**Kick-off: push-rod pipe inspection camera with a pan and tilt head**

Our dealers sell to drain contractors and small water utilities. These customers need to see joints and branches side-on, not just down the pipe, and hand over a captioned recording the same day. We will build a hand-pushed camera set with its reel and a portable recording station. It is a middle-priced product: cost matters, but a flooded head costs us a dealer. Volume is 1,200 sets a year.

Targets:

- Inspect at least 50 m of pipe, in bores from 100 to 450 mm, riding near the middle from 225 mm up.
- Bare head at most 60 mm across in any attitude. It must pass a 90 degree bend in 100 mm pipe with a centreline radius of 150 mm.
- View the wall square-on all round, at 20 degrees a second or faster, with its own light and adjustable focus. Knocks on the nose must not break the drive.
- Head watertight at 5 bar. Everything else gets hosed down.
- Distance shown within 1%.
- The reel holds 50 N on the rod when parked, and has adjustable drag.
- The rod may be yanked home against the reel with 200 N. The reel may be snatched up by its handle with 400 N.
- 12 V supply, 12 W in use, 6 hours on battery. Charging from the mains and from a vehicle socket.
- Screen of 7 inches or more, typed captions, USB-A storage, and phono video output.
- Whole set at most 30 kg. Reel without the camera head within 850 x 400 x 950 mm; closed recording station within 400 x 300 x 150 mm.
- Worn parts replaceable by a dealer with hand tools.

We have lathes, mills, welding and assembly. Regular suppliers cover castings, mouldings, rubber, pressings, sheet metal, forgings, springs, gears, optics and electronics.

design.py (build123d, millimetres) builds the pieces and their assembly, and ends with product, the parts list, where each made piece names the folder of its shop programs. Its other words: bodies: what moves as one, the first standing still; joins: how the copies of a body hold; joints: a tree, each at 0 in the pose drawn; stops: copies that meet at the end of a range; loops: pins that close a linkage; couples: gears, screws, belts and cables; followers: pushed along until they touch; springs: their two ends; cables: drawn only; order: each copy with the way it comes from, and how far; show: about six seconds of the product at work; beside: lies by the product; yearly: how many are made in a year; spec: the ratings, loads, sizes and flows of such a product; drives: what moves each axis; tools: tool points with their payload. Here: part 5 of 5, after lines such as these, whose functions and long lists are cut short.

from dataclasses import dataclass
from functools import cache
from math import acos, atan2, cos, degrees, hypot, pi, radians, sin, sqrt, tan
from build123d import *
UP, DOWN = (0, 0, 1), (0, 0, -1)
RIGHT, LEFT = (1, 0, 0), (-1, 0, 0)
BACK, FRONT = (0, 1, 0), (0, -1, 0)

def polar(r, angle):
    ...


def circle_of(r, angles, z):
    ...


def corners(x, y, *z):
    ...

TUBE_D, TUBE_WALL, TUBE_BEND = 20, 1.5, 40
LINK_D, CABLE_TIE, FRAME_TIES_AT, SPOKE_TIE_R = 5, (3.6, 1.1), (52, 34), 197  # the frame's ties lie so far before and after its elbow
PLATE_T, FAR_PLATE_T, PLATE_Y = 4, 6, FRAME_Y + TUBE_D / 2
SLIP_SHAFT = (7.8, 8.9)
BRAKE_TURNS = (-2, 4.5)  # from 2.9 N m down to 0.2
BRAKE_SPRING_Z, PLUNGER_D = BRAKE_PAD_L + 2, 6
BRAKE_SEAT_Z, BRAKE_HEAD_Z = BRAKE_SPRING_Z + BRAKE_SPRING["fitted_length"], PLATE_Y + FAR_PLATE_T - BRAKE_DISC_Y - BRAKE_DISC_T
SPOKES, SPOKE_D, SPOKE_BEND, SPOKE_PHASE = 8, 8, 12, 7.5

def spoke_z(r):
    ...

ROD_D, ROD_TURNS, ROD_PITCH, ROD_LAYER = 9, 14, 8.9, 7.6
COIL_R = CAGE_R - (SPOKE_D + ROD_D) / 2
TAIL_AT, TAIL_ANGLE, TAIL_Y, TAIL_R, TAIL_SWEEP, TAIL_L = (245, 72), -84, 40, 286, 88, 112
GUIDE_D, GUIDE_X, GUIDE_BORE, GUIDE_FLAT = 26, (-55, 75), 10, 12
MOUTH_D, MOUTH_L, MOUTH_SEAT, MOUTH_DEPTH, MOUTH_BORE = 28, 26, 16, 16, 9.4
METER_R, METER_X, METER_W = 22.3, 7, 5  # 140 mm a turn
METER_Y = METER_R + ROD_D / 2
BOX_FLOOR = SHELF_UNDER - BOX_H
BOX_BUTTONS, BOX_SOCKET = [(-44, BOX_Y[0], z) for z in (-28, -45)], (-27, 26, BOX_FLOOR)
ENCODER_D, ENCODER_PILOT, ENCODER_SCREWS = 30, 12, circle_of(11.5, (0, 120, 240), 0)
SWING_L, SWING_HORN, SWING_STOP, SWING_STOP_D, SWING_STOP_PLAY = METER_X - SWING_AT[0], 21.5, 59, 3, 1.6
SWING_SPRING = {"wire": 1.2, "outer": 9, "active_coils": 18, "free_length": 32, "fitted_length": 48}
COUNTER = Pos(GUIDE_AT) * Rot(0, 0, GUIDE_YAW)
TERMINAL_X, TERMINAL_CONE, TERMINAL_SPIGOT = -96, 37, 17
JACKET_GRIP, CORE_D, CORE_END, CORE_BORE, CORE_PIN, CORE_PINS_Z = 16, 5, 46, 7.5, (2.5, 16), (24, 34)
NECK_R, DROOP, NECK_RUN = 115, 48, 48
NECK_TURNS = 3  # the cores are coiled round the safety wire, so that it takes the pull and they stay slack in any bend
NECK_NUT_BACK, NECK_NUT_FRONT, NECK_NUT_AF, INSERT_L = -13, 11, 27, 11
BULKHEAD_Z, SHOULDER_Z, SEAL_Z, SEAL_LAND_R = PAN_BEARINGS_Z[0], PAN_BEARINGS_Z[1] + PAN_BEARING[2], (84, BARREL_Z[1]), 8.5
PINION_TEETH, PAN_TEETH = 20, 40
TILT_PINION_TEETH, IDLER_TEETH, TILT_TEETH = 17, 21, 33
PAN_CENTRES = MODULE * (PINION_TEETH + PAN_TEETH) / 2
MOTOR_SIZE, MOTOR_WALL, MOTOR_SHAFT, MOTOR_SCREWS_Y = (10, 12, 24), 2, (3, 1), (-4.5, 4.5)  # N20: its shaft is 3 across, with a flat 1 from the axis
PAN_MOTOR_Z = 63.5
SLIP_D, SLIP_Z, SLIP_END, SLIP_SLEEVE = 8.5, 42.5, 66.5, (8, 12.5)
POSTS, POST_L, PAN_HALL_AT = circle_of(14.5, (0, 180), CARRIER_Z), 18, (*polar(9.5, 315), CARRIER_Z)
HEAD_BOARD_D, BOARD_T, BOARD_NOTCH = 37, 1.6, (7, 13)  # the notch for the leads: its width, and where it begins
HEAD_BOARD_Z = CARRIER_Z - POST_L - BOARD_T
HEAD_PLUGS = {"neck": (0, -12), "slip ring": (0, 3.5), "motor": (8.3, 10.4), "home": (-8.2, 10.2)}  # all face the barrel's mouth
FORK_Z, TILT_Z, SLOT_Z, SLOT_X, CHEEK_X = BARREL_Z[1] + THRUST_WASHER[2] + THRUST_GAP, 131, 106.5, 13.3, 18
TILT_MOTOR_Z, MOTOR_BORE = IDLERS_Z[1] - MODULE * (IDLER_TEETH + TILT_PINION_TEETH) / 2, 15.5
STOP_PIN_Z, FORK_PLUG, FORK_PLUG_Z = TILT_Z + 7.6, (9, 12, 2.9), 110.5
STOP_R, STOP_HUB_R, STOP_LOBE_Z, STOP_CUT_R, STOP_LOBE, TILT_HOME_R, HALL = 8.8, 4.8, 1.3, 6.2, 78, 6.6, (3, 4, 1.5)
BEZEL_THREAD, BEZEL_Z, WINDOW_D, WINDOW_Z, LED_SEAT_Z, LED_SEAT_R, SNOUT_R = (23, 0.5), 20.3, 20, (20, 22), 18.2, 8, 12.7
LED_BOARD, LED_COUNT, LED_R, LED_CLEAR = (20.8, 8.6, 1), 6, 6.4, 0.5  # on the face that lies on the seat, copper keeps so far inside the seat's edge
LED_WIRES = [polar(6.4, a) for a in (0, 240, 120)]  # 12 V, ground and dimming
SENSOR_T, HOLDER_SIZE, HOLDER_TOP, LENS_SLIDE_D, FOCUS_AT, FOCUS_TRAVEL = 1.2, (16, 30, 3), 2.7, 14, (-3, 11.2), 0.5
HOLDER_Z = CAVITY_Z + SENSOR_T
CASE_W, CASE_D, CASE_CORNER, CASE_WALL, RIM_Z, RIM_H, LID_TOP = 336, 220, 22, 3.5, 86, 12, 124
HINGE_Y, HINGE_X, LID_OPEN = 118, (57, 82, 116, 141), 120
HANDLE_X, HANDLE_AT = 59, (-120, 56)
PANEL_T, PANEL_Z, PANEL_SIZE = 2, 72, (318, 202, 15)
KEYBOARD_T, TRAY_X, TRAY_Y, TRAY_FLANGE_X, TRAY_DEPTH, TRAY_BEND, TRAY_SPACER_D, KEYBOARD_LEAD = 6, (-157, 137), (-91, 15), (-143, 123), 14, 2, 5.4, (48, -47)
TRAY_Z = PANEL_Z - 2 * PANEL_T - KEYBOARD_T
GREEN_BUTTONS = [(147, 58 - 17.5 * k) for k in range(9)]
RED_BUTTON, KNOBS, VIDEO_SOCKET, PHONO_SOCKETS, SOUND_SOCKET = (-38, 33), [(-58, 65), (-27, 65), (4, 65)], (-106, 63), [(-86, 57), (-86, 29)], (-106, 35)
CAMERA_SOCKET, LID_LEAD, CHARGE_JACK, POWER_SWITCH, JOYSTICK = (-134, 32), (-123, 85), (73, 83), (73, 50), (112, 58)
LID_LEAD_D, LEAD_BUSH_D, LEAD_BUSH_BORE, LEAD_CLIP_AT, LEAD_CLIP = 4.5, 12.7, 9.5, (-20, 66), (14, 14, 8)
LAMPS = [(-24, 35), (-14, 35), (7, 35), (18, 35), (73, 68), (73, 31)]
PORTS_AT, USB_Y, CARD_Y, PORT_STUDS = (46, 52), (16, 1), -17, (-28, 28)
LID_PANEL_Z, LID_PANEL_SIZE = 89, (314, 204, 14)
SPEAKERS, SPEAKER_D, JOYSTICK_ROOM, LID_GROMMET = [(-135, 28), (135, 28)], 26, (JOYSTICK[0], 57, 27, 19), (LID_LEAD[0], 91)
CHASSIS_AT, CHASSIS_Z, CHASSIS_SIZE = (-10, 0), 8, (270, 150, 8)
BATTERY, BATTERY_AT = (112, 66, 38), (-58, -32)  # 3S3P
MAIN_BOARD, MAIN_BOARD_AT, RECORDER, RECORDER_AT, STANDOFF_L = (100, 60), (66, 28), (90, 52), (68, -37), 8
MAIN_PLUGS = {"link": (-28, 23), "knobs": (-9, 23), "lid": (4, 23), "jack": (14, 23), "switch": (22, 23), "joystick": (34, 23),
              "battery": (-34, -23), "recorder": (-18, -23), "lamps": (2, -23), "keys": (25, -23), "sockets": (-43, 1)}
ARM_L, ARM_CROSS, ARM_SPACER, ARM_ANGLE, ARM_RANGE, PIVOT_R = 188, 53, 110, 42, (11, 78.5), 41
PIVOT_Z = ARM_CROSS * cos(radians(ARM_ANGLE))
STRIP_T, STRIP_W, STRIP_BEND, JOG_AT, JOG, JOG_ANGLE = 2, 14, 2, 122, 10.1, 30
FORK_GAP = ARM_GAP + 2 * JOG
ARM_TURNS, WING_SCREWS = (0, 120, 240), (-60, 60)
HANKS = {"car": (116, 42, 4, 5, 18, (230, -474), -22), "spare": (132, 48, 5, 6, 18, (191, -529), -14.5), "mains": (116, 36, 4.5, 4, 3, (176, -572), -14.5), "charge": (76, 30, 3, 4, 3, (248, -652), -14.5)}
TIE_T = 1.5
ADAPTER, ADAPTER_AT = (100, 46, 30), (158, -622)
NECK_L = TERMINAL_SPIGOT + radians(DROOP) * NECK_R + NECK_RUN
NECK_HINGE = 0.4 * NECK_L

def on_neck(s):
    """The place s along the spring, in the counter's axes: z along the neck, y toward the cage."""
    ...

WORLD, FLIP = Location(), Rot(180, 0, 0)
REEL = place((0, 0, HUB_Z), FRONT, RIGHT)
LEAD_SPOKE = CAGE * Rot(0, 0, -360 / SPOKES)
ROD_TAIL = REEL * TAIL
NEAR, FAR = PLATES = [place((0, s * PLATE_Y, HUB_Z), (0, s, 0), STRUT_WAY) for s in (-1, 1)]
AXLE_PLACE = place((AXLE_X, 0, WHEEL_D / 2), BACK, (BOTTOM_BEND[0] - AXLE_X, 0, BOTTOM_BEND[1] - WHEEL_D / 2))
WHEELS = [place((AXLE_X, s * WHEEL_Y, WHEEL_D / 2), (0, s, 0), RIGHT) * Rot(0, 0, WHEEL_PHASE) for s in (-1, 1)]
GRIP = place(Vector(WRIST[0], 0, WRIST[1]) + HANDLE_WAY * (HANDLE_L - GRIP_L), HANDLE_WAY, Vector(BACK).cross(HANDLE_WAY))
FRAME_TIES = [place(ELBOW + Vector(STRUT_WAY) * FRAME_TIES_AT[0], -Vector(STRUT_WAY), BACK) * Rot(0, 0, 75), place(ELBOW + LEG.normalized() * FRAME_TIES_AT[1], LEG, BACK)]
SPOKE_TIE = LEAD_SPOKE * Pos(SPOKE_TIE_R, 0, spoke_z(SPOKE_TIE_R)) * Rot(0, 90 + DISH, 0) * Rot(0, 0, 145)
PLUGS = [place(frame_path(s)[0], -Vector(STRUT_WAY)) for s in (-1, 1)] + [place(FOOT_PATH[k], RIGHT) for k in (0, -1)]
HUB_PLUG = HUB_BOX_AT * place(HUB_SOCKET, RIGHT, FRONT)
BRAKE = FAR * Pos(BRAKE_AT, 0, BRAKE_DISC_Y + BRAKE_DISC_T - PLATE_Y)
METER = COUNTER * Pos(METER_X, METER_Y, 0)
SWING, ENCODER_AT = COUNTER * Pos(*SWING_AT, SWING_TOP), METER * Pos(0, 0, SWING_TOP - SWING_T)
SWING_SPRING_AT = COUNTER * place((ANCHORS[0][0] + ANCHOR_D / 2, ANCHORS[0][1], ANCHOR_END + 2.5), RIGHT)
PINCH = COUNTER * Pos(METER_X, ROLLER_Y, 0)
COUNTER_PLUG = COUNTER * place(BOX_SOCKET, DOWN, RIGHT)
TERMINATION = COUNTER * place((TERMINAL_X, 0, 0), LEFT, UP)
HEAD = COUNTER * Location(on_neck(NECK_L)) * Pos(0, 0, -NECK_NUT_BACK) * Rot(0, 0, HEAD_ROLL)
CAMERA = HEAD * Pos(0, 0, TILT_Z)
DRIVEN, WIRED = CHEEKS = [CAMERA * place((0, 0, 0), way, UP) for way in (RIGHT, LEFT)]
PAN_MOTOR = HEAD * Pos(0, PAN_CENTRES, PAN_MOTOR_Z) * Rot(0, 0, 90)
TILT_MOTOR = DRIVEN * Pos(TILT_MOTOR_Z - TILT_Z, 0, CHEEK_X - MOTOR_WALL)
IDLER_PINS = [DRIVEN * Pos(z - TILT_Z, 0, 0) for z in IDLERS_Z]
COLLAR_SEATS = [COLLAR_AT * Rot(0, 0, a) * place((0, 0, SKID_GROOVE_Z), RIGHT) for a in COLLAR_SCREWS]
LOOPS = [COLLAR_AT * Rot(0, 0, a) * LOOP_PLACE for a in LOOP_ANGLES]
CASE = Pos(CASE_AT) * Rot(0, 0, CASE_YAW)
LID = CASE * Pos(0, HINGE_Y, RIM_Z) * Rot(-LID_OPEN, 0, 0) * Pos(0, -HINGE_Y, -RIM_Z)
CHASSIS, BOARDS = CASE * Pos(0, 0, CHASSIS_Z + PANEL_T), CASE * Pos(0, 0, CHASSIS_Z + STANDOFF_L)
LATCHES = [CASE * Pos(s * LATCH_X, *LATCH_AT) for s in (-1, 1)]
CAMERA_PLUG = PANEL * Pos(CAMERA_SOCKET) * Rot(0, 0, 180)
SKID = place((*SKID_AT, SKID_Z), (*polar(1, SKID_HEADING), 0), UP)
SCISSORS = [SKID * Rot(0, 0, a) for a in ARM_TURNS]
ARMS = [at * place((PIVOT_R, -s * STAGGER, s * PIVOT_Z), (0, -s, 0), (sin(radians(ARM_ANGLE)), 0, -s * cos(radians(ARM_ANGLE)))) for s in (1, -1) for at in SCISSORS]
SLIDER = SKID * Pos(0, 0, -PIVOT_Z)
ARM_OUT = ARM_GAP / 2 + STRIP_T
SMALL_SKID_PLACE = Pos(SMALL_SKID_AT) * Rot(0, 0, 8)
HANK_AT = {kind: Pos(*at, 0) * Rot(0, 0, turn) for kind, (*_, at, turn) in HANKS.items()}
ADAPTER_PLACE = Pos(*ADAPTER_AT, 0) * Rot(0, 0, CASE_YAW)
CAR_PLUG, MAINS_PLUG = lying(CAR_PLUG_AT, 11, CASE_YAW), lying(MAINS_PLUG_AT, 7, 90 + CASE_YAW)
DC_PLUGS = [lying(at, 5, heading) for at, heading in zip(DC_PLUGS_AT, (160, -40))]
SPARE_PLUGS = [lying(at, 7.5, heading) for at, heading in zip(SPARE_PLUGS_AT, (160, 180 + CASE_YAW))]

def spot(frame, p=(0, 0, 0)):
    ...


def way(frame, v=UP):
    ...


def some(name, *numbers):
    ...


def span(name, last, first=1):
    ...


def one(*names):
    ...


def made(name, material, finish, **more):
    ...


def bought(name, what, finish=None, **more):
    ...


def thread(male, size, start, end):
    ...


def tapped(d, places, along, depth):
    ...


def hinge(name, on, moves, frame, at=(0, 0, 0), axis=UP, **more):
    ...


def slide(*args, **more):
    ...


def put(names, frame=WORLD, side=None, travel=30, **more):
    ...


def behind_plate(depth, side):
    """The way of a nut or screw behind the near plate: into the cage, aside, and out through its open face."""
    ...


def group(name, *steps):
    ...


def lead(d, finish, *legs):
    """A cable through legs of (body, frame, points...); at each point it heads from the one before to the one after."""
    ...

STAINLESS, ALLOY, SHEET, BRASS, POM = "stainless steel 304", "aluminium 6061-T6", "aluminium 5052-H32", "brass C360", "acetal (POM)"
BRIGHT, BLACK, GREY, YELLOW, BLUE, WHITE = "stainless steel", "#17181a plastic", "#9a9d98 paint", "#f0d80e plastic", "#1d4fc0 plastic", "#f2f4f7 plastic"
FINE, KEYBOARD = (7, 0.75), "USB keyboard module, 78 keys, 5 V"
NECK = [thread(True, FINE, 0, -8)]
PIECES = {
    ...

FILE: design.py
    **made("Keyboard tray", SHEET, "aluminium"), **bought("Tray spacer", "self-clinching spacer 3.2 x 8", "zinc steel", material="mild steel S235"), **bought("Tray screw", "ISO7380 M3x16", BRIGHT),
    **made("Control panel", SHEET, "#8b8f90 paint"), **bought("Panel screw", "ISO7380 M3x8", BRIGHT),
    **bought("Keyboard", KEYBOARD, "#a4a7a8 plastic", grams=170), **bought("Keys", KEYBOARD, BLACK, grams=60),
    **bought("Green button", "push button 7 mm, 1 A", "#14984a plastic", grams=3, threads=NECK), **bought("Red button", "push button 7 mm, 1 A, red", "#d81e1e plastic", grams=3, threads=NECK),
    **bought("Selector", "rotary control with metal knob, 7 mm bush", "chrome", grams=12, threads=NECK), **bought("Phono socket", "RCA socket, 7 mm bush", "gold", grams=4, threads=NECK),
    **bought("Sound socket", "3.5 mm jack socket, 7 mm bush", "nickel", grams=3, threads=NECK), **bought("Video socket", "BNC socket, 7 mm bush", "nickel", grams=7, threads=NECK),
    **bought("Fitting nut", "panel nut M7 x 0.75", "nickel", material=BRASS, threads=[thread(False, FINE, 0, 2)]),
    **bought("Charge jack", "JACK 5.5x2.1", "nickel"), **bought("Jack nut", "panel nut M8 x 1", "nickel", material=BRASS, threads=[thread(False, (8, 1), 0, 2)]),
    **bought("Camera socket", "circular socket 16 mm, 10 pins", "nickel", grams=14, threads=[thread(True, (16, 1), 0, -8)]),
    **bought("Camera socket nut", "panel nut M16 x 1", "nickel", material=BRASS, threads=[thread(False, (16, 1), 0, 3)]),
    **bought("Camera plug", "angled circular plug 16 mm, 10 pins, keyed", BLUE, grams=24),
    **bought("Lead bush", "snap bush for a 12.7 mm hole, 9.5 bore", BLACK, material="PA6", flexible=True), **bought("Lead clip", "self-adhesive cable clip for 4.5 mm", WHITE, material="PA6"),
    **bought("Power switch", "snap-in rocker switch 19 x 13, 6 A", BLACK, grams=4), **bought("Lamp", "LED 3", "#c0281e plastic"),
    **bought("Port module", "panel module with two USB-A sockets and a card slot", "steel", grams=15, threads=tapped(3, [(0, y, 0) for y in PORT_STUDS], DOWN, 8)),
    **bought("Joystick", "two-axis panel joystick, 5 V", BLACK, grams=45, threads=tapped(3, corners(17, 17, 0), DOWN, 8)),
    **made("Lid panel", SHEET, "#e2e5e5 paint"), **bought("Surround stud", "STUD M3x10"), **made("Screen surround", "ABS", BLACK), **bought("Surround nut", "ISO4032 M3"),
    **bought("Monitor", "8 inch 800 x 600 display with driver board and menu keys, 12 V 5 W", "#5f7fb4 plastic", grams=330), **bought("Speaker", "panel speaker 29 mm, 8 ohm 1 W", BLACK, grams=12),
    **made("Skid sleeve", STAINLESS, BRIGHT), **made("End ring", POM, WHITE), **bought("Sleeve nut", "ISO4032 M4", BRIGHT), **bought("Sleeve screw", "ISO4026 M4x10", BRIGHT),
    **bought("Sleeve stop", "ISO7380 M4x8", BRIGHT),
    **bought("Sleeve clip", "light stainless spiral retaining ring for a 55 mm shaft", BRIGHT, material="stainless spring steel 301", flexible=True),
    **made("Skid lug", STAINLESS, BRIGHT), **made("Skid slider", ALLOY, "aluminium"),
    **bought("Wing screw", "wing screw DIN 316 M4 x 12", BRIGHT, material=STAINLESS, threads=[thread(True, (4, 0.7), 0, -12)]),
    **made("Arm strip", STAINLESS, BRIGHT), **made("Arm spacer", "stainless steel 303", BRIGHT), **bought("Spacer rivet", f"RIVET 4x{2 * ARM_OUT:g}", BRIGHT),
    **made("Roller bush", "stainless steel 303", BRIGHT), **made("Skid roller", "PA6", "#ece4ac plastic"), **bought("Roller rivet", f"RIVET 4x{FORK_GAP + 2 * STRIP_T:g}", BRIGHT),
    **bought("Pivot bolt", "ISO7380 M4x20", BRIGHT), **bought("Cross bolt", "ISO7380 M4x25", BRIGHT), **made("Cross spacer", "stainless steel 303", BRIGHT), **bought("Pivot nut", "ISO10511 M4", BRIGHT),
    **made("Small skid", POM, WHITE), **bought("Small skid screw", "ISO4762 M5x35", BRIGHT),
    **bought("Car lead tie", "hook-and-loop tie 18 x 130", "#2848c8 fabric", material="fabric"), **bought("Spare lead tie", "hook-and-loop tie 18 x 150", "#5f86e8 fabric", material="fabric"),
    **bought("Mains lead tie", "twist tie 3 x 120", BLACK, material="PVC", flexible=True), **bought("Charge lead tie", "twist tie 3 x 90", BLACK, material="PVC", flexible=True),
    **bought("Car plug", "car plug with fuse and regulator, 12.6 V 1.5 A", "#a8abb0 plastic", grams=20), **bought("Mains plug", "moulded two-pin plug", "#3a3c40 plastic", grams=14),
    **bought("DC plug", "moulded plug 5.5 x 2.1", BLACK, grams=5), **bought("Spare plug", "circular plug 12 mm, 6 pins, keyed", BLUE, grams=14),
    **bought("Adapter", "double-insulated mains charger for the pack, 12.6 V 1.5 A", BLACK, grams=170),
}

ARM_NAMES = [f"{kind} arm {k}" for kind in ("rear", "front") for k in (1, 2, 3)]
BODIES = {
    "frame": one("Foot loop"),
    "cage": one("Shaft", "Cage hub", "Brake disc", "Cage ring", "Tail bow", "Rod coil", "Tail connector", "Hub slip rotor", "Slip ring coupling", "Lead seal")
            + one("Shaft stud", "Shaft thrust washer", "Shaft washer", "Shaft nut", "Spoke tie") + span("Spoke", SPOKES) + span("Rod clamp", 2) + span("Rod screw", 2) + span("Clamp screw", 2) + span("Hub bearing inner", 2),
    "brake": one("Brake knob", "Brake seat"),
    "near wheel": one("Wheel", "Tyre"), "far wheel": ["Wheel-2", "Tyre-2"],
    "swing arm": one("Swing arm", "Arm anchor", "Encoder") + span("Shelf screw", 3),
    "measuring wheel": one("Measuring wheel", "Wheel screw", "Encoder shaft"), "pinch roller": one("Pinch roller"),
    "rod": one("Rod end", "Termination", "Neck spring") + span("Core pin", 2),
    "barrel": one("Neck nut", "Socket insert", "Tail seal", "Pin insert", "Rear cap", "Lock ring", "Cap key", "Barrel", "Pan seal", "Pan seal spring", "Thrust washer",
                  "Motor carrier", "Gearmotor", "Pan slip ring", "Slip ring sleeve", "Pan home switch", "Head board", "Collar")
              + span("Cap seal", 2) + span("Pan bearing outer", 2) + span("Carrier screw", 3) + span("Motor screw", 2)
              + span("Board post", 2) + span("Head board screw", 2) + span("Centring loop", 6) + span("Collar insert", 3) + span("Collar screw", 3),
    "pan pinion": one("Gearmotor shaft", "Pinion"),
    "fork": one("Fork", "Pan gear", "Clutch washer", "Clutch nut", "Home magnet", "Pan slip rotor", "Tilt home switch", "Fork plug") + ["Gearmotor-2"] + span("Motor screw", 4, 3)
            + span("Pan bearing inner", 2) + span("Trunnion seal", 2) + span("Tilt bush", 2) + span("Cheek pin", 3) + span("Cheek gasket", 2) + span("Cheek cover", 2) + span("Cover screw", 16),
    "tilt pinion": ["Gearmotor shaft-2", "Tilt pinion-1"], "front idler": ["Idler-1"], "rear idler": ["Idler-2"],
    "camera": one("Camera back", "Camera gasket", "Camera front", "Sensor board", "Lens holder", "Focus motor", "LED board", "Lens hood", "Window seal", "Window", "Bezel",
                  "Trunnion", "Tilt gear", "Tilt washer", "Tilt clutch spring", "Tilt nut", "Wire trunnion", "Stop disc", "Wire liner")
              + ["Home magnet-2"] + span("Camera seal", 2) + span("Shell dowel", 2) + span("Shell screw", 2) + span("Holder screw", 2),
    "lens": one("Lens carrier", "Lens", "Focus plunger", "Focus pin"),
    "lid": one("Case lid", "Lid seal", "Lid panel", "Screen surround", "Monitor") + ["Grommet-2"] + span("Panel screw", 13, 9) + span("Surround stud", 4) + span("Surround nut", 4) + span("Speaker", 2),
    "left latch": ["Case latch-1"], "right latch": ["Case latch-2"], "handle": one("Case handle"), "camera plug": one("Camera plug"),
    "skid": one("Skid sleeve", "End ring", "Sleeve clip", "Sleeve stop") + span("Skid lug", 3) + span("Sleeve nut", 3) + span("Sleeve screw", 2) + span("Pivot bolt", 3) + span("Pivot nut", 3),
    "slider": one("Skid slider") + span("Wing screw", 2) + span("Pivot bolt", 6, 4) + span("Pivot nut", 6, 4),

    **{name: some("Arm strip", 2 * k - 1, 2 * k) + [f"{part}-{k}" for part in ("Arm spacer", "Spacer rivet", "Roller bush", "Roller rivet")]
       + ([f"Cross bolt-{k}", f"Cross spacer-{k}", f"Pivot nut-{k + 6}"] if k <= 3 else []) for k, name in enumerate(ARM_NAMES, 1)},
    **{f"skid roller {k}": [f"Skid roller-{k}"] for k in range(1, 7)},
}

TIES = one("Car lead tie", "Spare lead tie", "Mains lead tie", "Charge lead tie")
LOOSE_PLUGS = one("Adapter", "Car plug", "Mains plug") + span("DC plug", 2) + span("Spare plug", 2)
JOINS = [
    # TIG welds
    ["Near frame-1", "Far frame-1", "weld"], ["Axle-1", "Near frame-1", "weld"], ["Axle-1", "Far frame-1", "weld"],
    ["Cage hub-1", "Shaft-1", "weld"], ["Brake disc-1", "Shaft-1", "weld"], ["Tail bow-1", "Spoke-1", "weld"], ["Tail bow-1", f"Spoke-{SPOKES}", "weld"],
    *[[spoke, other, "weld"] for spoke in span("Spoke", SPOKES) for other in one("Cage hub", "Cage ring")],
    *[[name, "Skid sleeve-1", "weld"] for name in span("Skid lug", 3) + span("Sleeve nut", 3)],
    *[[plug, tube, "press"] for plug, tube in zip(span("Tube plug", 4), one("Near frame", "Far frame", "Foot loop", "Foot loop"))],
    ["Grip-1", "Near frame-1", "glue"], *[[name, "Near frame-1", "tie"] for name in one("Transport strap") + span("Lead tie", 2)], ["Spoke tie-1", f"Spoke-{SPOKES}", "tie"],
    *[[name, "Shaft-1", "press"] for name in span("Hub bearing inner", 2) + one("Lead seal")],
    *[["Slip ring coupling-1", name, "press"] for name in one("Shaft", "Hub slip rotor")],
    ["Rod coil-1", "Spoke-1", "linked"], ["Tail connector-1", "Rod coil-1", "glue"],
    ["Roller pin-1", "Rod guide-1", "press"], ["Pinch roller inner-1", "Roller pin-1", "press"],
    ["Arm anchor-1", "Swing arm-1", "press"], *[[name, "Counter bracket-1", "press"] for name in one("Shelf anchor", "Swing stop")], ["Shelf upstand-1", "Counter bracket-1", "glue"],
    ["Termination-1", "Rod end-1", "glue"], *[[name, "Termination-1", "press"] for name in span("Core pin", 2)],
    ["Neck spring-1", "Termination-1", "press"], ["Neck spring-1", "Neck nut-1", "press"],
    ["Socket insert-1", "Neck nut-1", "glue"], ["Pin insert-1", "Rear cap-1", "glue"],
    *[[f"Pan bearing outer-{k}", "Barrel-1", "press"] for k in (1, 2)], *[[f"Pan bearing inner-{k}", "Fork-1", "press"] for k in (1, 2)],
    *[[name, "Fork-1", "press"] for name in span("Cheek pin", 3) + span("Tilt bush", 2)], *[[name, "Camera back-1", "press"] for name in span("Shell dowel", 2)],
    ["Home magnet-1", "Clutch nut-1", "glue"], ["Home magnet-2", "Stop disc-1", "glue"],
    ["Slip ring sleeve-1", "Motor carrier-1", "glue"], ["Pan slip ring-1", "Slip ring sleeve-1", "press"], ["Pan home switch-1", "Motor carrier-1", "glue"],
    *[[name, "Fork-1", "glue"] for name in one("Pan slip rotor", "Tilt home switch", "Fork plug")],
    ["Focus motor-1", "Lens holder-1", "glue"], ["Focus plunger-1", "Lens carrier-1", "glue"], ["Focus pin-1", "Lens carrier-1", "glue"],
    ["LED board-1", "Camera front-1", "glue"], ["Lens hood-1", "LED board-1", "glue"], ["Wire liner-1", "Wire trunnion-1", "glue"],
    # the loops are hot staked inside the collar, and its knurled inserts are drawn in from the bore
    *[[loop, "Collar-1", "stake"] for loop in span("Centring loop", 6)], *[[insert, "Collar-1", "press"] for insert in span("Collar insert", 3)],
    # thread-locking and retaining compound
    ["Pinion-1", "Gearmotor shaft-1", "glue"], ["Tilt pinion-1", "Gearmotor shaft-2", "glue"], *[[name, "Camera back-1", "glue"] for name in span("Shell screw", 2)],
    ["Stop disc-1", "Wire trunnion-1", "glue"], ["Clutch nut-1", "Fork-1", "glue"], ["Tilt nut-1", "Trunnion-1", "glue"], ["Brake seat-1", "Brake knob-1", "glue"], ["Shaft stud-1", "Shaft-1", "glue"], ["Swing nut-1", "Swing screw-1", "glue"],
    *[[spacer, "Keyboard tray-1", "press"] for spacer in span("Tray spacer", 4)],
    *[[post, "Chassis-1", "press"] for post in span("Standoff", 8) + span("Strap nut", 2)], *[[stud, "Lid panel-1", "press"] for stud in span("Surround stud", 4)],
    # battery, keyboard and monitor are stuck on with foam tape
    ["Battery-1", "Chassis-1", "glue"], ["Battery pad-1", "Battery-1", "glue"], ["Keyboard-1", "Keyboard tray-1", "glue"], ["Power switch-1", "Control panel-1", "snap"], *[[lamp, "Control panel-1", "glue"] for lamp in span("Lamp", 6)],
    ["Monitor-1", "Screen surround-1", "glue"], *[[speaker, "Lid panel-1", "glue"] for speaker in span("Speaker", 2)],
    ["Lead bush-1", "Control panel-1", "snap"], ["Lead clip-1", "Chassis-1", "glue"], ["Lid seal-1", "Case lid-1", "glue"], ["End ring-1", "Skid sleeve-1", "snap"], ["Sleeve clip-1", "Skid sleeve-1", "snap"],
]

FEED, FEED_BACK = round(2 * pi * ROD_TURNS * (2 * COIL_R - ROD_LAYER), -2), -15  # all that lies in the cage, of the rod's 60 m
BRAKE_RANGE, BRAKE_OFF = [360 * turns for turns in BRAKE_TURNS], 1080
SWING_RANGE = round(degrees(SWING_STOP_PLAY / SWING_STOP), 2)
SLIDER_RANGE = [round(2 * (PIVOT_Z - ARM_CROSS * cos(radians(a))), 2) for a in ARM_RANGE]
JOINTS = [
    {**hinge("brake", "frame", "brake", BRAKE, range=BRAKE_RANGE), "type": "screw", "pitch": 1},
    hinge("reel", "frame", "cage", REEL, after={"brake": BRAKE_OFF}, holds_by=one("Brake pad", "Brake disc")),
    hinge("near wheel", "frame", "near wheel", WHEELS[0]), hinge("far wheel", "frame", "far wheel", WHEELS[1]),
    slide("feed", "frame", "rod", COUNTER, axis=LEFT, range=[FEED_BACK, FEED], comes_out=True, after={"brake": BRAKE_OFF}),
    hinge("swing arm", "frame", "swing arm", SWING, range=[-SWING_RANGE, SWING_RANGE]),
    hinge("measuring wheel", "swing arm", "measuring wheel", METER), hinge("pinch roller", "frame", "pinch roller", PINCH),
    hinge("neck", "rod", "barrel", COUNTER * Location(on_neck(NECK_HINGE)), axis=BACK, range=[-12, DROOP + 90], flexes="Neck spring-1"),
    hinge("pan", "barrel", "fork", HEAD, (0, 0, SEAL_Z[0])),
    hinge("pan pinion", "barrel", "pan pinion", PAN_MOTOR),
    hinge("tilt", "fork", "camera", CAMERA, axis=RIGHT, range=[-90, 90]),
    *[hinge(name, "fork", name, at, (0, 0, CHEEK_X)) for name, at in zip(("front idler", "rear idler"), IDLER_PINS)], hinge("tilt pinion", "fork", "tilt pinion", TILT_MOTOR),
    slide("focus", "camera", "lens", CAMERA, range=[-FOCUS_TRAVEL, FOCUS_TRAVEL]),
    # the plug's ring is unscrewed before it is pulled, and the lid shuts only then
    slide("camera plug", "frame", "camera plug", CAMERA_PLUG, range=[0, 260], loose=True),
    hinge("lid", "frame", "lid", CASE, (0, HINGE_Y, RIM_Z), RIGHT, range=[0, LID_OPEN], holds_by="hand"),
    *[hinge(name, "frame", name, at, axis=LEFT, range=[0, 180], after={"lid": LID_OPEN}, holds_by="hand") for name, at in zip(("left latch", "right latch"), LATCHES)],
    hinge("handle", "frame", "handle", CASE, (0, *HANDLE_AT), LEFT, range=[0, 90], holds_by="hand"),
    slide("skid", "frame", "skid", Pos(SKID.position), range=[0, 60], loose=True),
    slide("skid size", "skid", "slider", SLIDER, range=SLIDER_RANGE, after={"skid": 60}, holds_by=one("Wing screw", "Skid sleeve")),
    *[hinge(name, "skid" if k < 3 else "slider", name, ARMS[k]) for k, name in enumerate(ARM_NAMES)],
    *[hinge(f"skid roller {k + 1}", name, f"skid roller {k + 1}", ARMS[k], (ARM_L, 0, 0)) for k, name in enumerate(ARM_NAMES)],
]

ORDER = [
    group("camera front", put("Camera front-1"), put("LED board-1", CAMERA, DOWN, 15), put("Lens hood-1", CAMERA, UP, 10), put("Window seal-1", CAMERA, UP, 10),
          put("Window-1", CAMERA, UP, 10), put("Bezel-1", CAMERA, UP, 10)),
    group("camera back", put("Camera back-1"), put(span("Shell dowel", 2), CAMERA, UP, 10), put("Sensor board-1", CAMERA, UP)),
    group("lens carrier", put("Lens carrier-1"), put("Focus pin-1", CAMERA, DOWN, 15)),
    *[group(name.lower(), put(f"{name}-1"), put(f"Camera seal-{k}", at, UP, 15)) for k, name, at in ((1, "Trunnion", DRIVEN), (2, "Wire trunnion", WIRED))],
    # the camera is still open when it is hung in the fork; its lead is then threaded through the trunnion, and meets the slip ring's at the plug on the cheek
    group("fork", put("Fork-1"), put(one("Pan slip ring", "Pan slip rotor"), HEAD, DOWN, 15), put(["Gearmotor-2", "Gearmotor shaft-2"], WIRED, UP, 50), put(span("Motor screw", 4, 3), DRIVEN, UP, 10),
          *[put(f"{name}-{k}", at, UP, 10) for k, at in enumerate(CHEEKS, 1) for name in ("Trunnion seal", "Tilt bush")],
          put(span("Cheek pin", 2), DRIVEN, UP, 10), put("Cheek pin-3", WIRED, UP, 10), put("@camera back", HEAD, UP, 55),
          *[put(name, path=[[inward * c for c in way(at, DOWN)], [40 * c for c in way(HEAD)]]) for name, at, inward in (("@trunnion", DRIVEN, 12.8), ("@wire trunnion", WIRED, 11.2))],
          put("Wire liner-1", WIRED, UP, 15), put("Lens holder-1", CAMERA, UP, 35), put(span("Holder screw", 2), CAMERA, UP, 40), put(one("Focus motor", "Focus plunger"), CAMERA, UP, 35),
          *[put(name, CAMERA, UP) for name in ("@lens carrier", "Lens-1", "Camera gasket-1", "@camera front")], put(span("Shell screw", 2), CAMERA, UP),
          *[put(name, DRIVEN, UP, 10) for name in one("Tilt pinion", "Tilt gear", "Tilt washer", "Tilt clutch spring", "Tilt nut") + span("Idler", 2)],
          *[put(name, WIRED, UP, 10) for name in ("Tilt home switch-1", "Stop disc-1", "Home magnet-2", "Fork plug-1")],
          *[put(names, at, UP, 12) for k, at in enumerate(CHEEKS, 1) for names in (f"Cheek gasket-{k}", f"Cheek cover-{k}", span("Cover screw", 8 * k, 8 * k - 7))]),
    group("pan drive", put("Motor carrier-1"), put(one("Gearmotor", "Gearmotor shaft"), HEAD, DOWN), put(span("Motor screw", 2), HEAD, UP, 15), put("Pinion-1", HEAD, UP, 15),
          put("Slip ring sleeve-1", HEAD, DOWN, 10), put("Pan home switch-1", HEAD, DOWN, 15), put(span("Board post", 2), HEAD, DOWN, 15)),
    group("rear cap", put("Rear cap-1"), put("Pin insert-1", HEAD, DOWN, 25), put("Cap seal-1", HEAD, UP, 20), put("Cap seal-2", HEAD, UP, 20)),
    group("collar", put("Collar-1"), *[put(f"Collar insert-{k}", path=[[10 * c for c in way(at, DOWN)], [45 * c for c in way(HEAD)]]) for k, at in enumerate(COLLAR_SEATS, 1)],
          *[put(f"Centring loop-{k}", at, RIGHT, 15) for k, at in enumerate(LOOPS, 1)]),
    group("head", put("Barrel-1"), *[put(name, HEAD, UP, 10) for name in one("Pan seal spring", "Pan seal", "Thrust washer")],
          *[put([f"Pan bearing outer-{k}", f"Pan bearing inner-{k}"], HEAD, DOWN, 70) for k in (2, 1)], put("@fork", HEAD, UP, 50),
          put("Pan gear-1", HEAD, DOWN, 60), put("Clutch washer-1", HEAD, DOWN, 60),
          put("Clutch nut-1", HEAD, DOWN, 60), put("Home magnet-1", HEAD, DOWN, 60),
          put("@pan drive", HEAD, DOWN, 60), put(span("Carrier screw", 3), HEAD, DOWN, 65), put("Head board-1", HEAD, DOWN, 20), put(span("Head board screw", 2), HEAD, DOWN, 25),
          put("@rear cap", HEAD, DOWN, 25), put("Cap key-1", HEAD, RIGHT, 10), put("Lock ring-1", HEAD, DOWN, 30),
          put("@collar", HEAD, DOWN, 100), *[put(f"Collar screw-{k}", at, UP, 10) for k, at in enumerate(COLLAR_SEATS, 1)]),
    group("cage", put("Shaft-1"), put("Cage hub-1", REEL, DOWN, 120), put("Brake disc-1", REEL, DOWN, 70), *[put(spoke, REEL, UP, 160) for spoke in span("Spoke", SPOKES)],
          put("Tail bow-1", REEL, UP, 10), put("Cage ring-1", REEL, UP, 50), put("Lead seal-1", NEAR, UP, 30),
          *[put([f"Hub bearing outer-{k}", f"Hub bearing inner-{k}"], at, UP, 20) for k, at in enumerate(PLATES, 1)]),
    *[group(f"{name} plate", put(f"{name.capitalize()} plate-1"), put(f"Bearing housing-{k}", at, DOWN, 10), put(span("Housing screw", 3 * k, 3 * k - 2), at, UP, 20))
      for k, name, at in ((1, "near", NEAR), (2, "far", FAR))],
    group("hub slip ring", put(one("Hub slip ring", "Hub slip rotor")), put("Slip ring coupling-1", NEAR, DOWN, 15)),
    group("hub box", put("Hub box-1"), put("Counter socket-1", HUB_PLUG, UP, 20), put("Socket nut-1", HUB_PLUG, DOWN, 15), put("Grommet-1", HUB_PLUG, UP, 10),
          put(span("Hub cover screw", 2), NEAR, LEFT, 10), put(span("Hub cover screw", 4, 3), NEAR, RIGHT, 10), put("Hub gasket-1", NEAR, DOWN, 5)),
    group("brake", put("Brake sleeve-1"), put("Brake knob-1", BRAKE, UP, 30), *[put(name, BRAKE, DOWN, 45) for name in one("Brake seat", "Brake spring", "Brake plunger", "Brake pad")]),
    group("guide", put("Rod guide-1"), put(one("Pinch roller", "Pinch roller inner"), COUNTER, BACK), put("Roller pin-1", COUNTER, UP), put("Guide mouth-1", COUNTER, LEFT, 20),
          put("Guide mouth-2", COUNTER, RIGHT, 20), put(span("Mouth screw", 2), COUNTER, FRONT, 10), put("Rod wiper-1", COUNTER, LEFT, 10)),
    group("swing arm", put("Swing arm-1"), put("Arm anchor-1", WORLD, DOWN, 10), put(one("Encoder", "Encoder shaft"), WORLD, DOWN, 40), put(span("Shelf screw", 3), WORLD, UP, 40)),
    group("counter housing", put("Counter housing-1"), put(span("Green button", 11, 10), COUNTER, FRONT, 20), put(span("Fitting nut", 19, 18), COUNTER, BACK, 18),
          put("Counter socket-2", COUNTER, DOWN, 20), put("Socket nut-2", COUNTER, UP, 50), put("Counter gasket-1", WORLD, UP, 5)),
    group("counter", put("Counter bracket-1"), put("Counter foot-1", WORLD, FRONT, 10), put(span("Bracket screw", 2), WORLD, FRONT, 20), put(span("Bracket nut", 2), WORLD, BACK, 15),
          put("Shelf upstand-1", WORLD, UP, 10), put(one("Swing stop", "Shelf anchor", "Swing washer"), WORLD, DOWN, 10),
          put("@swing arm", WORLD, DOWN, 35), put("Swing screw-1", WORLD, DOWN, 35), put("Swing nut-1", WORLD, UP, 10),
          put("Measuring wheel-1", WORLD, UP), put("Wheel screw-1", COUNTER, BACK, 10), put("Wheel guard-1", WORLD, UP, 35), put(span("Guard screw", 2), WORLD, UP, 40),
          put("Swing spring-1", WORLD, DOWN, 35), put("@counter housing", WORLD, DOWN, 45), put(span("Shelf screw", 7, 4), WORLD, UP, 15),
          put("@guide", COUNTER, FRONT), put(span("Guide screw", 2), WORLD, DOWN, 15)),
    # the bare frame is welded in a jig and polished; then the cage is rolled in from the left with its bearings, and the housings slide over them from outside
    put("Far frame-1"), put("Near frame-1", WORLD, FRONT, 30), put("Axle-1", AXLE_PLACE, LEFT, 40), put(span("Tube plug", 2), PLUGS[0], UP, 15),
    put(span("Bolt bush", 4), NEAR, DOWN, 20), put(span("Bolt bush", 8, 5), FAR, DOWN, 20), put("@cage", WORLD, LEFT, 750), put("@far plate", FAR, UP, 50), put("@near plate", NEAR, UP, 50),
    *[put(span("Plate nut", k + 1, k), path=[[0, -5, 0], [s * 420, 0, 0]]) for k, s in ((5, -1), (7, 1))], put(span("Plate bolt", 6, 3), FAR, UP, 40),
    put(span("Plate bolt", 2), NEAR, UP, 45), put(span("Plate nut", 4, 3), path=behind_plate(30, -1)),
    put("@hub slip ring", NEAR, UP, 45), put(span("Slip ring screw", 3), NEAR, UP, 25), put("@hub box", NEAR, UP),
    *[put(span("Hub box screw", k + 1, k), path=behind_plate(45, s)) for k, s in ((1, 1), (3, -1))],
    put("@counter", path=[[0, 15, 0], [70, 0, 0], [70, 0, -70], [0, -250, 0]]), put(span("Counter bolt", 2), NEAR, UP, 45), put(span("Plate nut", 2), path=behind_plate(30, 1)),
    put("Counter plug-1", COUNTER_PLUG, UP, 15),
    put("Shaft stud-1", FAR, UP, 55), *[put(name, FAR, UP, 20) for name in one("Shaft thrust washer", "Shaft washer", "Shaft nut")], put("@brake", FAR, UP, 50),
    put("Foot loop-1", WORLD, DOWN), put(span("Bolt bush", 12, 9), WORLD, UP, 20), put(span("Foot bolt", 4), WORLD, DOWN, 50), put(span("Dome nut", 4), WORLD, UP, 15),
    put(span("Tube plug", 4, 3), WORLD, RIGHT, 15), put("Grip-1", GRIP, UP, 65), put("Transport strap-1", in_place="wound"),
    *[put(names, at, UP, 60) for k, at in enumerate(WHEELS, 1) for names in ([f"Wheel-{k}", f"Tyre-{k}"], f"Cap nut-{k}")],
    put(span("Rod clamp", 2), REEL, UP, 15), put(span("Clamp screw", 2), ROD_TAIL, FRONT, 12), put("Rod coil-1", in_place="wound"), put(span("Rod screw", 2), ROD_TAIL, FRONT, 10),
    put("Tail connector-1", path=[[20 * c for c in way(ROD_TAIL, RIGHT)], [-45, 0, 0], [0, -250, 0]]), put("Hub plug-1", HUB_PLUG, UP, 10),
    *[put(tie, in_place="tied") for tie in span("Lead tie", 2) + one("Spoke tie")],
    put("Rod end-1", COUNTER, LEFT, 220), put("Termination-1", COUNTER, LEFT, 50), put(span("Core pin", 2), WORLD, UP, 20), put("Neck spring-1", COUNTER, LEFT, 20),
    group("neck nut", put("Neck nut-1"), put("Socket insert-1", HEAD, UP), put("Tail seal-1", HEAD, UP)), put("@neck nut", HEAD, UP, 20), put("@head", HEAD, UP, 20),
    group("chassis", put("Chassis-1"), put(span("Standoff", 8) + span("Strap nut", 2), WORLD, DOWN, 12), put("Battery-1", WORLD, UP), put("Battery pad-1", WORLD, UP),
          put("Battery strap-1", WORLD, UP, 45), put("Lead clip-1", WORLD, UP, 10),
          put(one("Main board", "Recorder"), WORLD, UP), put(span("Chassis screw", 14, 5), WORLD, UP, 15)),
    group("keyboard", put("Keyboard tray-1"), put(span("Tray spacer", 4), WORLD, DOWN, 12), put(one("Keyboard", "Keys"), WORLD, UP, 15)),
    group("control panel", put("Control panel-1"), put(one("Joystick", "Port module") + span("Lamp", 6), WORLD, DOWN, 45), put(span("Panel screw", 8, 3), WORLD, UP, 15),
          put(span("Green button", 9) + span("Selector", 3) + span("Phono socket", 2) + one("Red button", "Sound socket", "Video socket", "Charge jack", "Camera socket", "Power switch", "Lead bush"), WORLD, UP, 25),
          put(span("Fitting nut", 17) + one("Jack nut", "Camera socket nut"), WORLD, DOWN, 25)),
    group("lid panel", put("Lid panel-1"), put(span("Surround stud", 4), LID, DOWN, 15), put("Screen surround-1", LID, UP, 15), put(span("Surround nut", 4), LID, UP, 15),
          put("Monitor-1", LID, UP, 15), put(span("Speaker", 2) + ["Grommet-2"], LID, DOWN, 20)),
    group("case", put(one("Case base", "Case lid", "Lid seal", "Case handle") + span("Case latch", 2)), put("@chassis", WORLD, UP, 90), put(span("Chassis screw", 4), WORLD, UP, 90),
          put("@keyboard", WORLD, UP, 50), put("@control panel", WORLD, UP, 50), put(span("Panel screw", 2) + span("Tray screw", 4), WORLD, UP, 35),
          put("@lid panel", LID, DOWN, 40), put(span("Panel screw", 13, 9), LID, DOWN, 15)),
    put("@case", WORLD, FRONT, 50), put("Camera plug-1", WORLD, UP, 25),
    *[group(name, put(f"Arm strip-{2 * k - 1}"), put([f"Arm spacer-{k}", f"Roller bush-{k}"], ARMS[k - 1], DOWN, 10), put(f"Skid roller-{k}", ARMS[k - 1], DOWN, 35),
            put(f"Arm strip-{2 * k}", ARMS[k - 1], DOWN, 10), put([f"Spacer rivet-{k}", f"Roller rivet-{k}"], ARMS[k - 1], UP, 45)) for k, name in enumerate(ARM_NAMES, 1)],
    group("skid", put("Skid sleeve-1"), *[put(f"Skid lug-{k}", at, RIGHT, 10) for k, at in enumerate(SCISSORS, 1)], put(span("Sleeve nut", 3), SKID, LEFT, 10),
          put("End ring-1", SKID, UP, 20), put("Skid slider-1", SKID, DOWN, 60),
          put("Sleeve clip-1", SKID, DOWN, 15), put(span("Sleeve screw", 2) + one("Sleeve stop"), SKID, LEFT, 12), *[put(f"Wing screw-{k}", SKID * Rot(0, 0, a), RIGHT, 15) for k, a in enumerate(WING_SCREWS, 1)],
          *[step for k, at in enumerate(ARMS, 1) for step in (put("@" + ARM_NAMES[k - 1], at, RIGHT, 100 if k > 3 else 30), put(f"Pivot bolt-{k}", at, UP, 25), put(f"Pivot nut-{k}", at, DOWN, 12))],
          *[step for k, at in enumerate(SCISSORS, 1) for step in (put(f"Cross spacer-{k}", at, RIGHT, 25), put(f"Cross bolt-{k}", ARMS[k - 1], UP), put(f"Pivot nut-{k + 6}", ARMS[k - 1], DOWN, 15))]),
    put("@skid", WORLD, UP, 50),
    put("Small skid-1", WORLD, UP), put(span("Small skid screw", 2), SMALL_SKID_PLACE, RIGHT, 55),
    put(LOOSE_PLUGS, WORLD, UP, 60), *[put(tie, in_place="tied") for tie in TIES],
]

BOARD_TOP = CHASSIS_Z + STANDOFF_L + BOARD_T
FLOOR, PLUG_FRONT = 2.6, FORK_PLUG_Z + FORK_PLUG[0] / 2
RED_WIRE, BLACK_WIRE, GREY_WIRE = "#c0281e plastic", "black rubber", "#8a8d90 plastic"


def main_plug(name):
    return MAIN_BOARD_AT[0] + MAIN_PLUGS[name][0], MAIN_BOARD_AT[1] + MAIN_PLUGS[name][1], BOARD_TOP


def drop(d, finish, start, end, aside=0):
    """A lead in the case, from the underside of a fitting down to a board."""
    a, b = Vector(start), Vector(end)
    run = Vector(b.X - a.X, b.Y - a.Y)
    step, fall = run.normalized() * min(10, run.length / 3), Vector(0, 0, min(11, (a.Z - b.Z) / 3))
    side = Vector(run.Y, -run.X).normalized() * (aside if run.Y > 0 else -aside)
    return lead(d, finish, ("frame", CASE, start, tuple(a + step - fall + side), tuple(b - step + fall + side), end))


def pair(d, start, end, apart, pins=(-1, 1)):
    """The two wires of a fitting, to their pins in its plug."""
    return [drop(d, finish, (start[0] + s * apart[0], start[1] + s * apart[1], start[2]), (end[0] + x, *end[1:]), s * (d + 0.5))
            for s, x, finish in zip((-1, 1), pins, (BLACK_WIRE, RED_WIRE))]


def hank(kind, finish, first, last):
    """A lead wound in long loops, up on the outside and down on the inside, from one plug to the other."""
    length, width, d, layers, *_ = HANKS[kind]
    points = []
    for k in range(16 * layers - 3):
        turn, a = k / 8, pi * k / 4
        inside = min(max(2 * (turn - layers) + 1, 0), 1)
        x = (length / 2 - d / 2 - 1.5 * d * inside - 2.5 * (1 + sin(1.9 * turn))) * sin(a)
        y = (width / 2 - d / 2 - 1.3 * d * inside) * cos(a) * (0.72 + 0.9 * sin(a) ** 2)
        points.append((x, y, TIE_T + 0.5 + d / 2 + min(turn, 2 * layers - turn - 0.5, layers - 1) * d))
    return lead(d, finish, ("frame", *first), ("frame", HANK_AT[kind], *points), ("frame", *last))


def through_neck(d, finish, r, first, last, start):
    """A wire from the rod's end through the spring to the socket insert; between the spigots it winds from the first angle to the last."""
    steps = 6 * NECK_TURNS
    along = [TERMINAL_SPIGOT + (NECK_L - 2 * TERMINAL_SPIGOT) * k / steps for k in range(steps + 1)]
    places = [("rod" if s < NECK_HINGE else "barrel", COUNTER * Location(on_neck(s)), (*polar(r, first + (last - first) * k / steps), 0)) for k, s in enumerate(along)]
    return lead(d, finish, ("rod", TERMINATION, *[(*polar(r, first), z) for z in (start, CORE_END + 3)]), *places, ("barrel", HEAD, *[(*polar(r, last), z) for z in (-24, -INSERT_L)]))


def through_tie(body, frame, d, *along):
    return body, frame, *[((d + LINK_D) / 2 + 0.1, 0, z) for z in along]


def through_notch(plug, x):
    """From a plug on the head board's rear face round to its front."""
    at = HEAD_PLUGS[plug]
    return (*at, HEAD_BOARD_Z), (0.9 * at[0], at[1] + 0.8, 28.5), ((at[0] + x) / 2, at[1] / 2 + 8, 26.5), (x, 15.3, 30), (x, 15.6, HEAD_BOARD_Z + BOARD_T)


# Supply rails
#   12 V   pack, 11.1 V 7 Ah, through a 2 A fuse on the main board and the power switch; 1 A in use. It feeds the recorder (3 W),
#          the monitor (5 W) and, through link lead, hub slip ring and rod, the head (280 mA with the lamps on and a motor running). The rod's 4.2 ohm leave the head
#          9.7 V, and 8.2 V from a flat pack. Either charger gives 12.6 V 1.5 A at the jack, through a diode and the same fuse.
#   5 V    regulator on the main board, 100 mA: its controller, joystick, buttons, knobs, lamps and, through the link lead, the encoder.
#   5 V    regulator on the head board, 80 mA: its controller, both home switches and the focus motor.
#   lamps  step-down current source on the LED board, from the head's 12 V: 150 mA at 6.6 V, the same from a full pack and a flat one.
# Drivers and inputs
#   pan motor     TB6612 channel A on the head board (1.2 A, the motor stalls at 0.3 A), by its own pair
#   tilt motor    TB6612 channel B, through the pan slip ring, the spindle and the plug on the left cheek. The head's controller reads its current
#                 on a shunt and cuts it at an end stop; a knock on the nose slips the clutch, and the home switch finds the middle again
#   focus motor   stepped by the camera module on the head board's serial command; six LEDs (0.9 W), whose driver the head's controller dims;
#                 both through slip ring, spindle, that plug and the hollow trunnion
#   home switches inputs of the head's controller; the tilt one through the slip ring
#   encoder, zero and unit buttons   inputs of the main board, through counter lead, hub box and link lead
#   The five cores of the rod: 12 V, ground, video, video return and serial command. There is no brake, fan or stop button:
#   the motors stop when the joystick is let go or commands cease, and the power switch cuts everything.
CABLES = [
    # the rod between guide and coil, and its lead to the hub
    lead(ROD_D, YELLOW, ("rod", COUNTER, (GUIDE_X[1] + MOUTH_L, 0, 0)), ("frame", COUNTER, (GUIDE_X[1] + MOUTH_L + 15, 0, 0)),
         ("frame", WORLD, (128, -2, 576), (184, 10, 554), (239, 10, 521), (282, 10, 465), (307, 10, 408), (319, 10, 332)), ("cage", WORLD, (303, 10, 243))),
    lead(LINK_D, BLUE, ("cage", ROD_TAIL, (TAIL_L + 64, 0, 0)), ("cage", WORLD, (255, 41, 247), (229, 41, 241)),
         through_tie("cage", SPOKE_TIE, SPOKE_D, 5, -5),
         ("cage", LEAD_SPOKE, *[(r, 5, spoke_z(r) + 7) for r in (135, 75)], (24, 0, -14), (8, 0, -1), (0, 0, 20), (0, 0, 60), (0, 0, PLATE_Y + PLATE_T - SLIP_SHAFT[1]))),
    # hub box to counter, and to the case
    lead(LINK_D, BLUE, ("frame", HUB_PLUG, (31.2, 0, 18)), ("frame", WORLD, (-2, -136, 304), (-24, -134, 302), (-44, -120, 328), (-56, -103, 351)),
         through_tie("frame", FRAME_TIES[0], TUBE_D, -5, 5), ("frame", WORLD, (-81, -89, 395), (-85, -86, 417)), through_tie("frame", FRAME_TIES[1], TUBE_D, -5, 5),
         ("frame", WORLD, (-69, -78, 456), (-65, -58, 459), (-63, -46, 469)), ("frame", COUNTER_PLUG, (0, 0, 44))),
    lead(LINK_D, BLUE, ("frame", NEAR, (8.5, -7, PLATE_T + 9), (20, -9.5, PLATE_T + 9), (32, -10, PLATE_T + 9), (44, -10, PLATE_T + 9)),
         ("frame", WORLD, (31, -122, 270), (37, -122, 218), (34, -118, 110), (24, -102, 50), (14, -84, 38), (2, -79, 14), (-25, -55, FLOOR), (-125, 45, FLOOR), (-195, 74, FLOOR), (-228, 56, 14),
          (-250, 32, 24), (-272, 5, 12), (-283, -28, FLOOR), (-280, -85, FLOOR), (-258, -114, 14), (-227, -117, 32), (-182, -117, 31), (-168, -132, 12), (-197, -156, FLOOR),
          (-250, -168, FLOOR), (-266, -226, FLOOR), (-248, -287, FLOOR), (-222, -325, FLOOR), (-226, -352, 10), (-262, -346, 32), (-290, -322, 58), (-280, -338, 82), (-250, -363, 95)),
         ("camera plug", CAMERA_PLUG, (41.6, 0, 24))),
    lead(2, GREY_WIRE, ("frame", NEAR * Pos(0, 0, PLATE_T), (19, 8, 22), (13, 7, 24), (7, 4, 24), (3, 2, 20))),
    # in the counter
    lead(2, GREY_WIRE, ("swing arm", COUNTER, (METER_X - ENCODER_D / 2, METER_Y, -44)), ("frame", COUNTER, (-16, 26.4, -42.5), (-24, 26, -43.5), (*BOX_SOCKET[:2], BOX_FLOOR + 13))),
    *[lead(1.2, GREY_WIRE, ("frame", COUNTER, (x, y + 16, z), (x, y + 22, z), (-39, 35, (z - 44) / 2 - 2), (-31, 30, -43.5), (*BOX_SOCKET[:2], BOX_FLOOR + 13))) for x, y, z in BOX_BUTTONS],
    # through the neck: the five cores coiled round a safety wire, whose ferrules are potted with them in both spigots; the resin is left out
    *[through_neck(1.1, finish, (CORE_D + CORE_BORE) / 4, first, 360 * NECK_TURNS + 72 * k, JACKET_GRIP)
      for k, (first, finish) in enumerate(zip((60, 90, 120, 250, 290), (RED_WIRE, BLACK_WIRE, YELLOW, WHITE, BLUE)))],
    through_neck(1.2, "steel", 0, 0, 0, CORE_END),
    # in the barrel; the cap's lead lies in a loop, long enough to be plugged in with the cap held aside
    lead(2.2, BLACK_WIRE, ("barrel", HEAD, (0, 0, 12), (0, 0, 18.5), (-2.2, 0, 22.6), (-6.5, 1, 23.8), (-11.5, 6, 23.6), *circle_of(15, (125, 90, 45, 0, -32), 23.5), (7, -12.5, 25), (1.5, -12, 28),
                           (*HEAD_PLUGS["neck"], HEAD_BOARD_Z))),
    lead(2, GREY_WIRE, ("barrel", HEAD, *through_notch("slip ring", 0), (0, 12.5, 38.2), (0, 6, 38.4), (0, 1.2, 39.6), (0, 0, SLIP_Z))),
    *[lead(0.8, finish, ("barrel", HEAD * Pos(0, s, 0), *through_notch("motor", 2.4), (3, PAN_CENTRES, PAN_MOTOR_Z - MOTOR_SIZE[2]))) for s, finish in ((-0.5, RED_WIRE), (0.5, BLACK_WIRE))],
    lead(1.2, GREY_WIRE, ("barrel", HEAD, *through_notch("home", -2.3), (-4, 13.5, 38.2), (-8.5, 7, 39), (-8, -4, 41), (1, -8.5, 44.5), PAN_HALL_AT)),
    # from the slip ring to the plug on the cheek, and on to the tilt motor, the tilt home switch and the camera
    lead(2, GREY_WIRE, ("fork", HEAD, (0, 0, SLIP_END), (0, 0, 85), (-1.6, 0, 89.2), (-6, 0, 91.1), (-11, 0, 92), (-16, 0, 95.5), (-19.3, 0, 101), (-19.5, 0, FORK_PLUG_Z - FORK_PLUG[0] / 2))),
    *[lead(0.6, finish, ("fork", HEAD, (x, 3.2, PLUG_FRONT), (x, 3.8, PLUG_FRONT + 1.7), (x, 6.4, PLUG_FRONT + 1.7), (x, 7.1, PLUG_FRONT - 1), (x, 7, 106), (x, 5, 101), (-15, y + 1, 98),
                         (CHEEK_X - MOTOR_WALL - MOTOR_SIZE[2], y, TILT_MOTOR_Z))) for x, y, finish in ((-19, 1, RED_WIRE), (-19.8, 2, BLACK_WIRE))],
    lead(0.8, GREY_WIRE, ("fork", HEAD, (-19.2, -2, PLUG_FRONT), (-18.9, -1.4, PLUG_FRONT + 3), (-18.7, -1, 120.5), (-18.7, -1, TILT_Z - TILT_HOME_R - HALL[0] / 2))),

    lead(1, BLACK_WIRE, ("fork", HEAD, (-20.2, 0, PLUG_FRONT), (-21.4, 0, 118), (-22.2, 0, 121.5), (-22.2, 0, TILT_Z - 3.6), (-21.4, 0, TILT_Z - 0.9), (-19, 0, TILT_Z)),
         ("camera", CAMERA, (-12.4, 0, 0.3), (-9.6, 0, -0.75), (-8.6, 0, -3.3), (-8.6, 0, HOLDER_Z))),
    *[lead(0.6, finish, ("camera", CAMERA, (-8.7, s * 8.5, HOLDER_Z), (-8.8, s * 8, 1.5), (-7.6, s * 6, 5.6), (-5.4, s * 6.7, 11), (-4, s * 6.5, 14.4), (*end, LED_SEAT_Z - LED_BOARD[2])))
      for s, end, finish in zip((-1, 1), LED_WIRES[1:], (BLACK_WIRE, WHITE))],
    lead(0.6, RED_WIRE, ("camera", CAMERA, (8.7, 8.5, HOLDER_Z), (8.8, 8, 1.5), (8.5, 5.2, 5.6), (8.4, 1.5, 11), (7.6, 0.4, 14.4), (*LED_WIRES[0], LED_SEAT_Z - LED_BOARD[2]))),
    lead(0.6, GREY_WIRE, ("camera", CAMERA, (-8.7, 12, HOLDER_Z), (-8.8, 12, -2), (-8.9, 12, 2), (-7.2, 12.6, 4), (-5.3, 12.6, HOLDER_TOP - 0.2))),
    # in the case
    *[lead(1.8, finish, ("frame", CASE * Pos(0, s, 0), (BATTERY_AT[0] + BATTERY[0] / 2, -10, 32), (14, -6, 33)), ("frame", CASE * Pos(-1.25 * s, 0, 0), (28, 2, 28), main_plug("battery")))
      for s, finish in ((1, RED_WIRE), (-1, BLACK_WIRE))],
    *pair(1.8, (*POWER_SWITCH, PANEL_Z - 11), main_plug("switch"), (0, 3.5)), *pair(1.8, (*CHARGE_JACK, PANEL_Z - 13), main_plug("jack"), (2, 0), (-2, 2)),
    drop(3, BLACK_WIRE, (*CAMERA_SOCKET, PANEL_Z - 13), main_plug("link")), drop(2, GREY_WIRE, (*JOYSTICK, PANEL_Z - PANEL_T - 26), main_plug("joystick")),
    *[drop(1.2, GREY_WIRE, (*p, PANEL_Z - 16), main_plug("keys")) for p in [*GREEN_BUTTONS, RED_BUTTON]],
    *[drop(1.2, GREY_WIRE, (*p, PANEL_Z - 18), main_plug("knobs")) for p in KNOBS],
    *[wire for k, p in enumerate(LAMPS) for wire in pair(0.8, (*p, PANEL_Z - PANEL_T - 5), main_plug("lamps"), (1.25, 0), (-6, 2 * k - 4))],
    *[drop(2, BLACK_WIRE, (*p, PANEL_Z - (16 if p == SOUND_SOCKET else 14)), main_plug("sockets")) for p in [*PHONO_SOCKETS, VIDEO_SOCKET, SOUND_SOCKET]],
    drop(3, BLACK_WIRE, (*PORTS_AT, PANEL_Z - PANEL_T - 12), (RECORDER_AT[0] + 10, RECORDER_AT[1] + 20, BOARD_TOP + 6)),
    drop(2.5, BLACK_WIRE, (*KEYBOARD_LEAD, TRAY_Z + PANEL_T), (RECORDER_AT[0] + 22, RECORDER_AT[1] - 4, BOARD_TOP + 6)),
    lead(2, GREY_WIRE, ("frame", CASE, main_plug("recorder"), (48, 1, 28), (48, -10, 31), (48, RECORDER_AT[1] + 20, BOARD_TOP + 6))),
    # to the lid, and in it
    lead(LID_LEAD_D, BLACK_WIRE, ("frame", CASE, main_plug("lid"), (62, 60, 33), (38, 68, 30)), ("frame", CHASSIS * Pos(*LEAD_CLIP_AT, LEAD_CLIP[2] / 2), *[(x, 0, 0) for x in (18, 6, -6, -18)]),
         ("frame", CASE, (-72, 76, 16), (-104, 85, 24), (-120, 85, 44), (*LID_LEAD, PANEL_Z - 10), (*LID_LEAD, PANEL_Z + 6)),
         ("lid", LID, (*LID_GROMMET, LID_PANEL_Z - 5), (*LID_GROMMET, LID_PANEL_Z + 6), (-120, 84, 111), (-104, 66, 117), (-72, 36, 117), (-50, 20, 116.5))),
    *[lead(1.2, finish, ("lid", LID * Pos(0, apart, 0), (s * 50, 0, 116), (s * 92, 14, 117), (s * 126, 26, 114), (x, y, LID_PANEL_Z + 15)))
      for s, (x, y) in zip((-1, 1), SPEAKERS) for apart, finish in ((-1, RED_WIRE), (1, BLACK_WIRE))],
    # the leads that lie by the case
    hank("car", "#2a2c2e plastic", (CAR_PLUG, (0, 0, 46)), (DC_PLUGS[0], (0, 0, 34))),
    hank("spare", "#2a68d0 plastic", (SPARE_PLUGS[0], (0, 0, 44)), (SPARE_PLUGS[1], (-3, 48, 20), (-8, 36, 48), (-6, 14, 62), (0, 1, 54), (0, 0, 44))),
    hank("mains", BLACK_WIRE, (MAINS_PLUG, (0, 0, 30)), (ADAPTER_PLACE, (-ADAPTER[0] / 2 - 18, 0, ADAPTER[2] / 2))),
    hank("charge", BLACK_WIRE, (ADAPTER_PLACE, (ADAPTER[0] / 2 + 10, 0, ADAPTER[2] / 2)), (DC_PLUGS[1], (0, 0, 34))),
]

product = {
    "name": "Push-rod pipe camera with pan and tilt head",
    "yearly": 1200,
    "pieces": PIECES,
    "bodies": BODIES,
    "joins": JOINS,
    "joints": JOINTS,
    "stops": [*[{"joint": "brake", "at": at, "between": one(*names)} for at, names in zip(BRAKE_RANGE, (("Brake knob", "Brake plunger"), ("Brake seat", "Brake sleeve")))],
              *[{"joint": "swing arm", "at": s * SWING_RANGE, "between": one("Swing arm", "Swing stop")} for s in (-1, 1)],
              {"joint": "feed", "at": FEED_BACK, "between": one("Termination", "Guide mouth")},
              {"joint": "focus", "at": -FOCUS_TRAVEL, "between": one("Lens carrier", "Lens holder")}, {"joint": "focus", "at": FOCUS_TRAVEL, "between": one("Lens carrier", "Camera front")},
              *[{"joint": "lid", "at": at, "between": one("Case lid", "Case base")} for at in (0, LID_OPEN)],
              {"joint": "skid size", "at": SLIDER_RANGE[0], "between": one("Skid slider", "Sleeve clip")}, {"joint": "skid size", "at": SLIDER_RANGE[1], "between": one("Skid slider", "Skid lug")}],
    "loops": [{"between": [ARM_NAMES[k], ARM_NAMES[k + 3]], "at": spot(ARMS[k], (ARM_CROSS, 0, 0)), "axis": way(ARMS[k])} for k in range(3)],
    "couples": [{"follows": "pan pinion", "drive": "pan", "ratio": -PAN_TEETH / PINION_TEETH, "between": one("Pinion", "Pan gear")},
                {"follows": "front idler", "drive": "tilt", "ratio": -TILT_TEETH / IDLER_TEETH, "between": one("Idler", "Tilt gear")},
                {"follows": "rear idler", "drive": "front idler", "ratio": -1, "between": some("Idler", 2, 1)},
                {"follows": "tilt pinion", "drive": "rear idler", "ratio": -IDLER_TEETH / TILT_PINION_TEETH, "between": ["Tilt pinion-1", "Idler-2"]},
                {"follows": "measuring wheel", "drive": "feed", "friction": True, "between": one("Measuring wheel", "Rod end")},
                {"follows": "pinch roller", "drive": "feed", "friction": True, "between": one("Pinch roller", "Rod end")},
                {"follows": "reel", "drive": "feed", "cable": True, "ratio": round(degrees(1 / COIL_R), 4)}],
    "followers": [{"joint": "swing arm", "between": one("Measuring wheel", "Rod end"), "toward": -1}],
    "springs": [{"copy": "Brake spring-1", "from": ["frame", spot(BRAKE, (0, 0, BRAKE_SPRING_Z))], "to": ["brake", spot(BRAKE, (0, 0, BRAKE_SEAT_Z))]},
                {"copy": "Swing spring-1", "from": ["swing arm", spot(SWING_SPRING_AT)], "to": ["frame", spot(SWING_SPRING_AT, (0, 0, SWING_SPRING["fitted_length"]))]}],
    # speeds are at the 9.7 V that reach the head; both clutches are set to slip at the peak
    "drives": [{"joint": "pan", "by": one("Gearmotor", "Gearmotor shaft"), "rated": 0.22, "peak": 0.4, "speed": 30, "brake": False},
               {"joint": "tilt", "by": ["Gearmotor-2", "Gearmotor shaft-2"], "rated": 0.19, "peak": 0.36, "speed": 30, "brake": False},
               {"joint": "focus", "by": one("Focus motor", "Focus plunger"), "rated": 0.5, "peak": 0.8, "speed": 1, "brake": False}],
    "tools": [{"on": "Window-1", "at": spot(CAMERA, (0, 0, WINDOW_Z[1])), "payload_kg": 0}],
    "cables": CABLES,
    "order": ORDER,
    "beside": one("Case base", "Small skid") + span("Small skid screw", 2) + LOOSE_PLUGS + TIES,
    "show": [{"move": {"brake": BRAKE_OFF}, "seconds": 0.7}, {"move": {"feed": 90}, "seconds": 1.2}, {"light": True, "seconds": 0.3},
             {"move": {"neck": 30, "tilt": 75}, "seconds": 0.9}, {"move": {"pan": 180, "focus": 0.4}, "seconds": 1.4}, {"move": {"tilt": -75, "pan": -60}, "seconds": 1.4},
             {"move": {"tilt": 0, "pan": 0, "focus": 0, "neck": 0}, "seconds": 0.8}, {"move": {"feed": 0}, "seconds": 0.8}],
    "spec": {"grams": 26000, "volts": 12, "watts": 12, "run_hours": 6,
             # the reel snatched up by its grip, and the rod pulled home against its guide
             "loads": [{"on": "Grip-1", "newtons": 400, "way": list(UP)}, {"on": "Guide mouth-1", "newtons": 200, "way": way(COUNTER, RIGHT)}]},
}
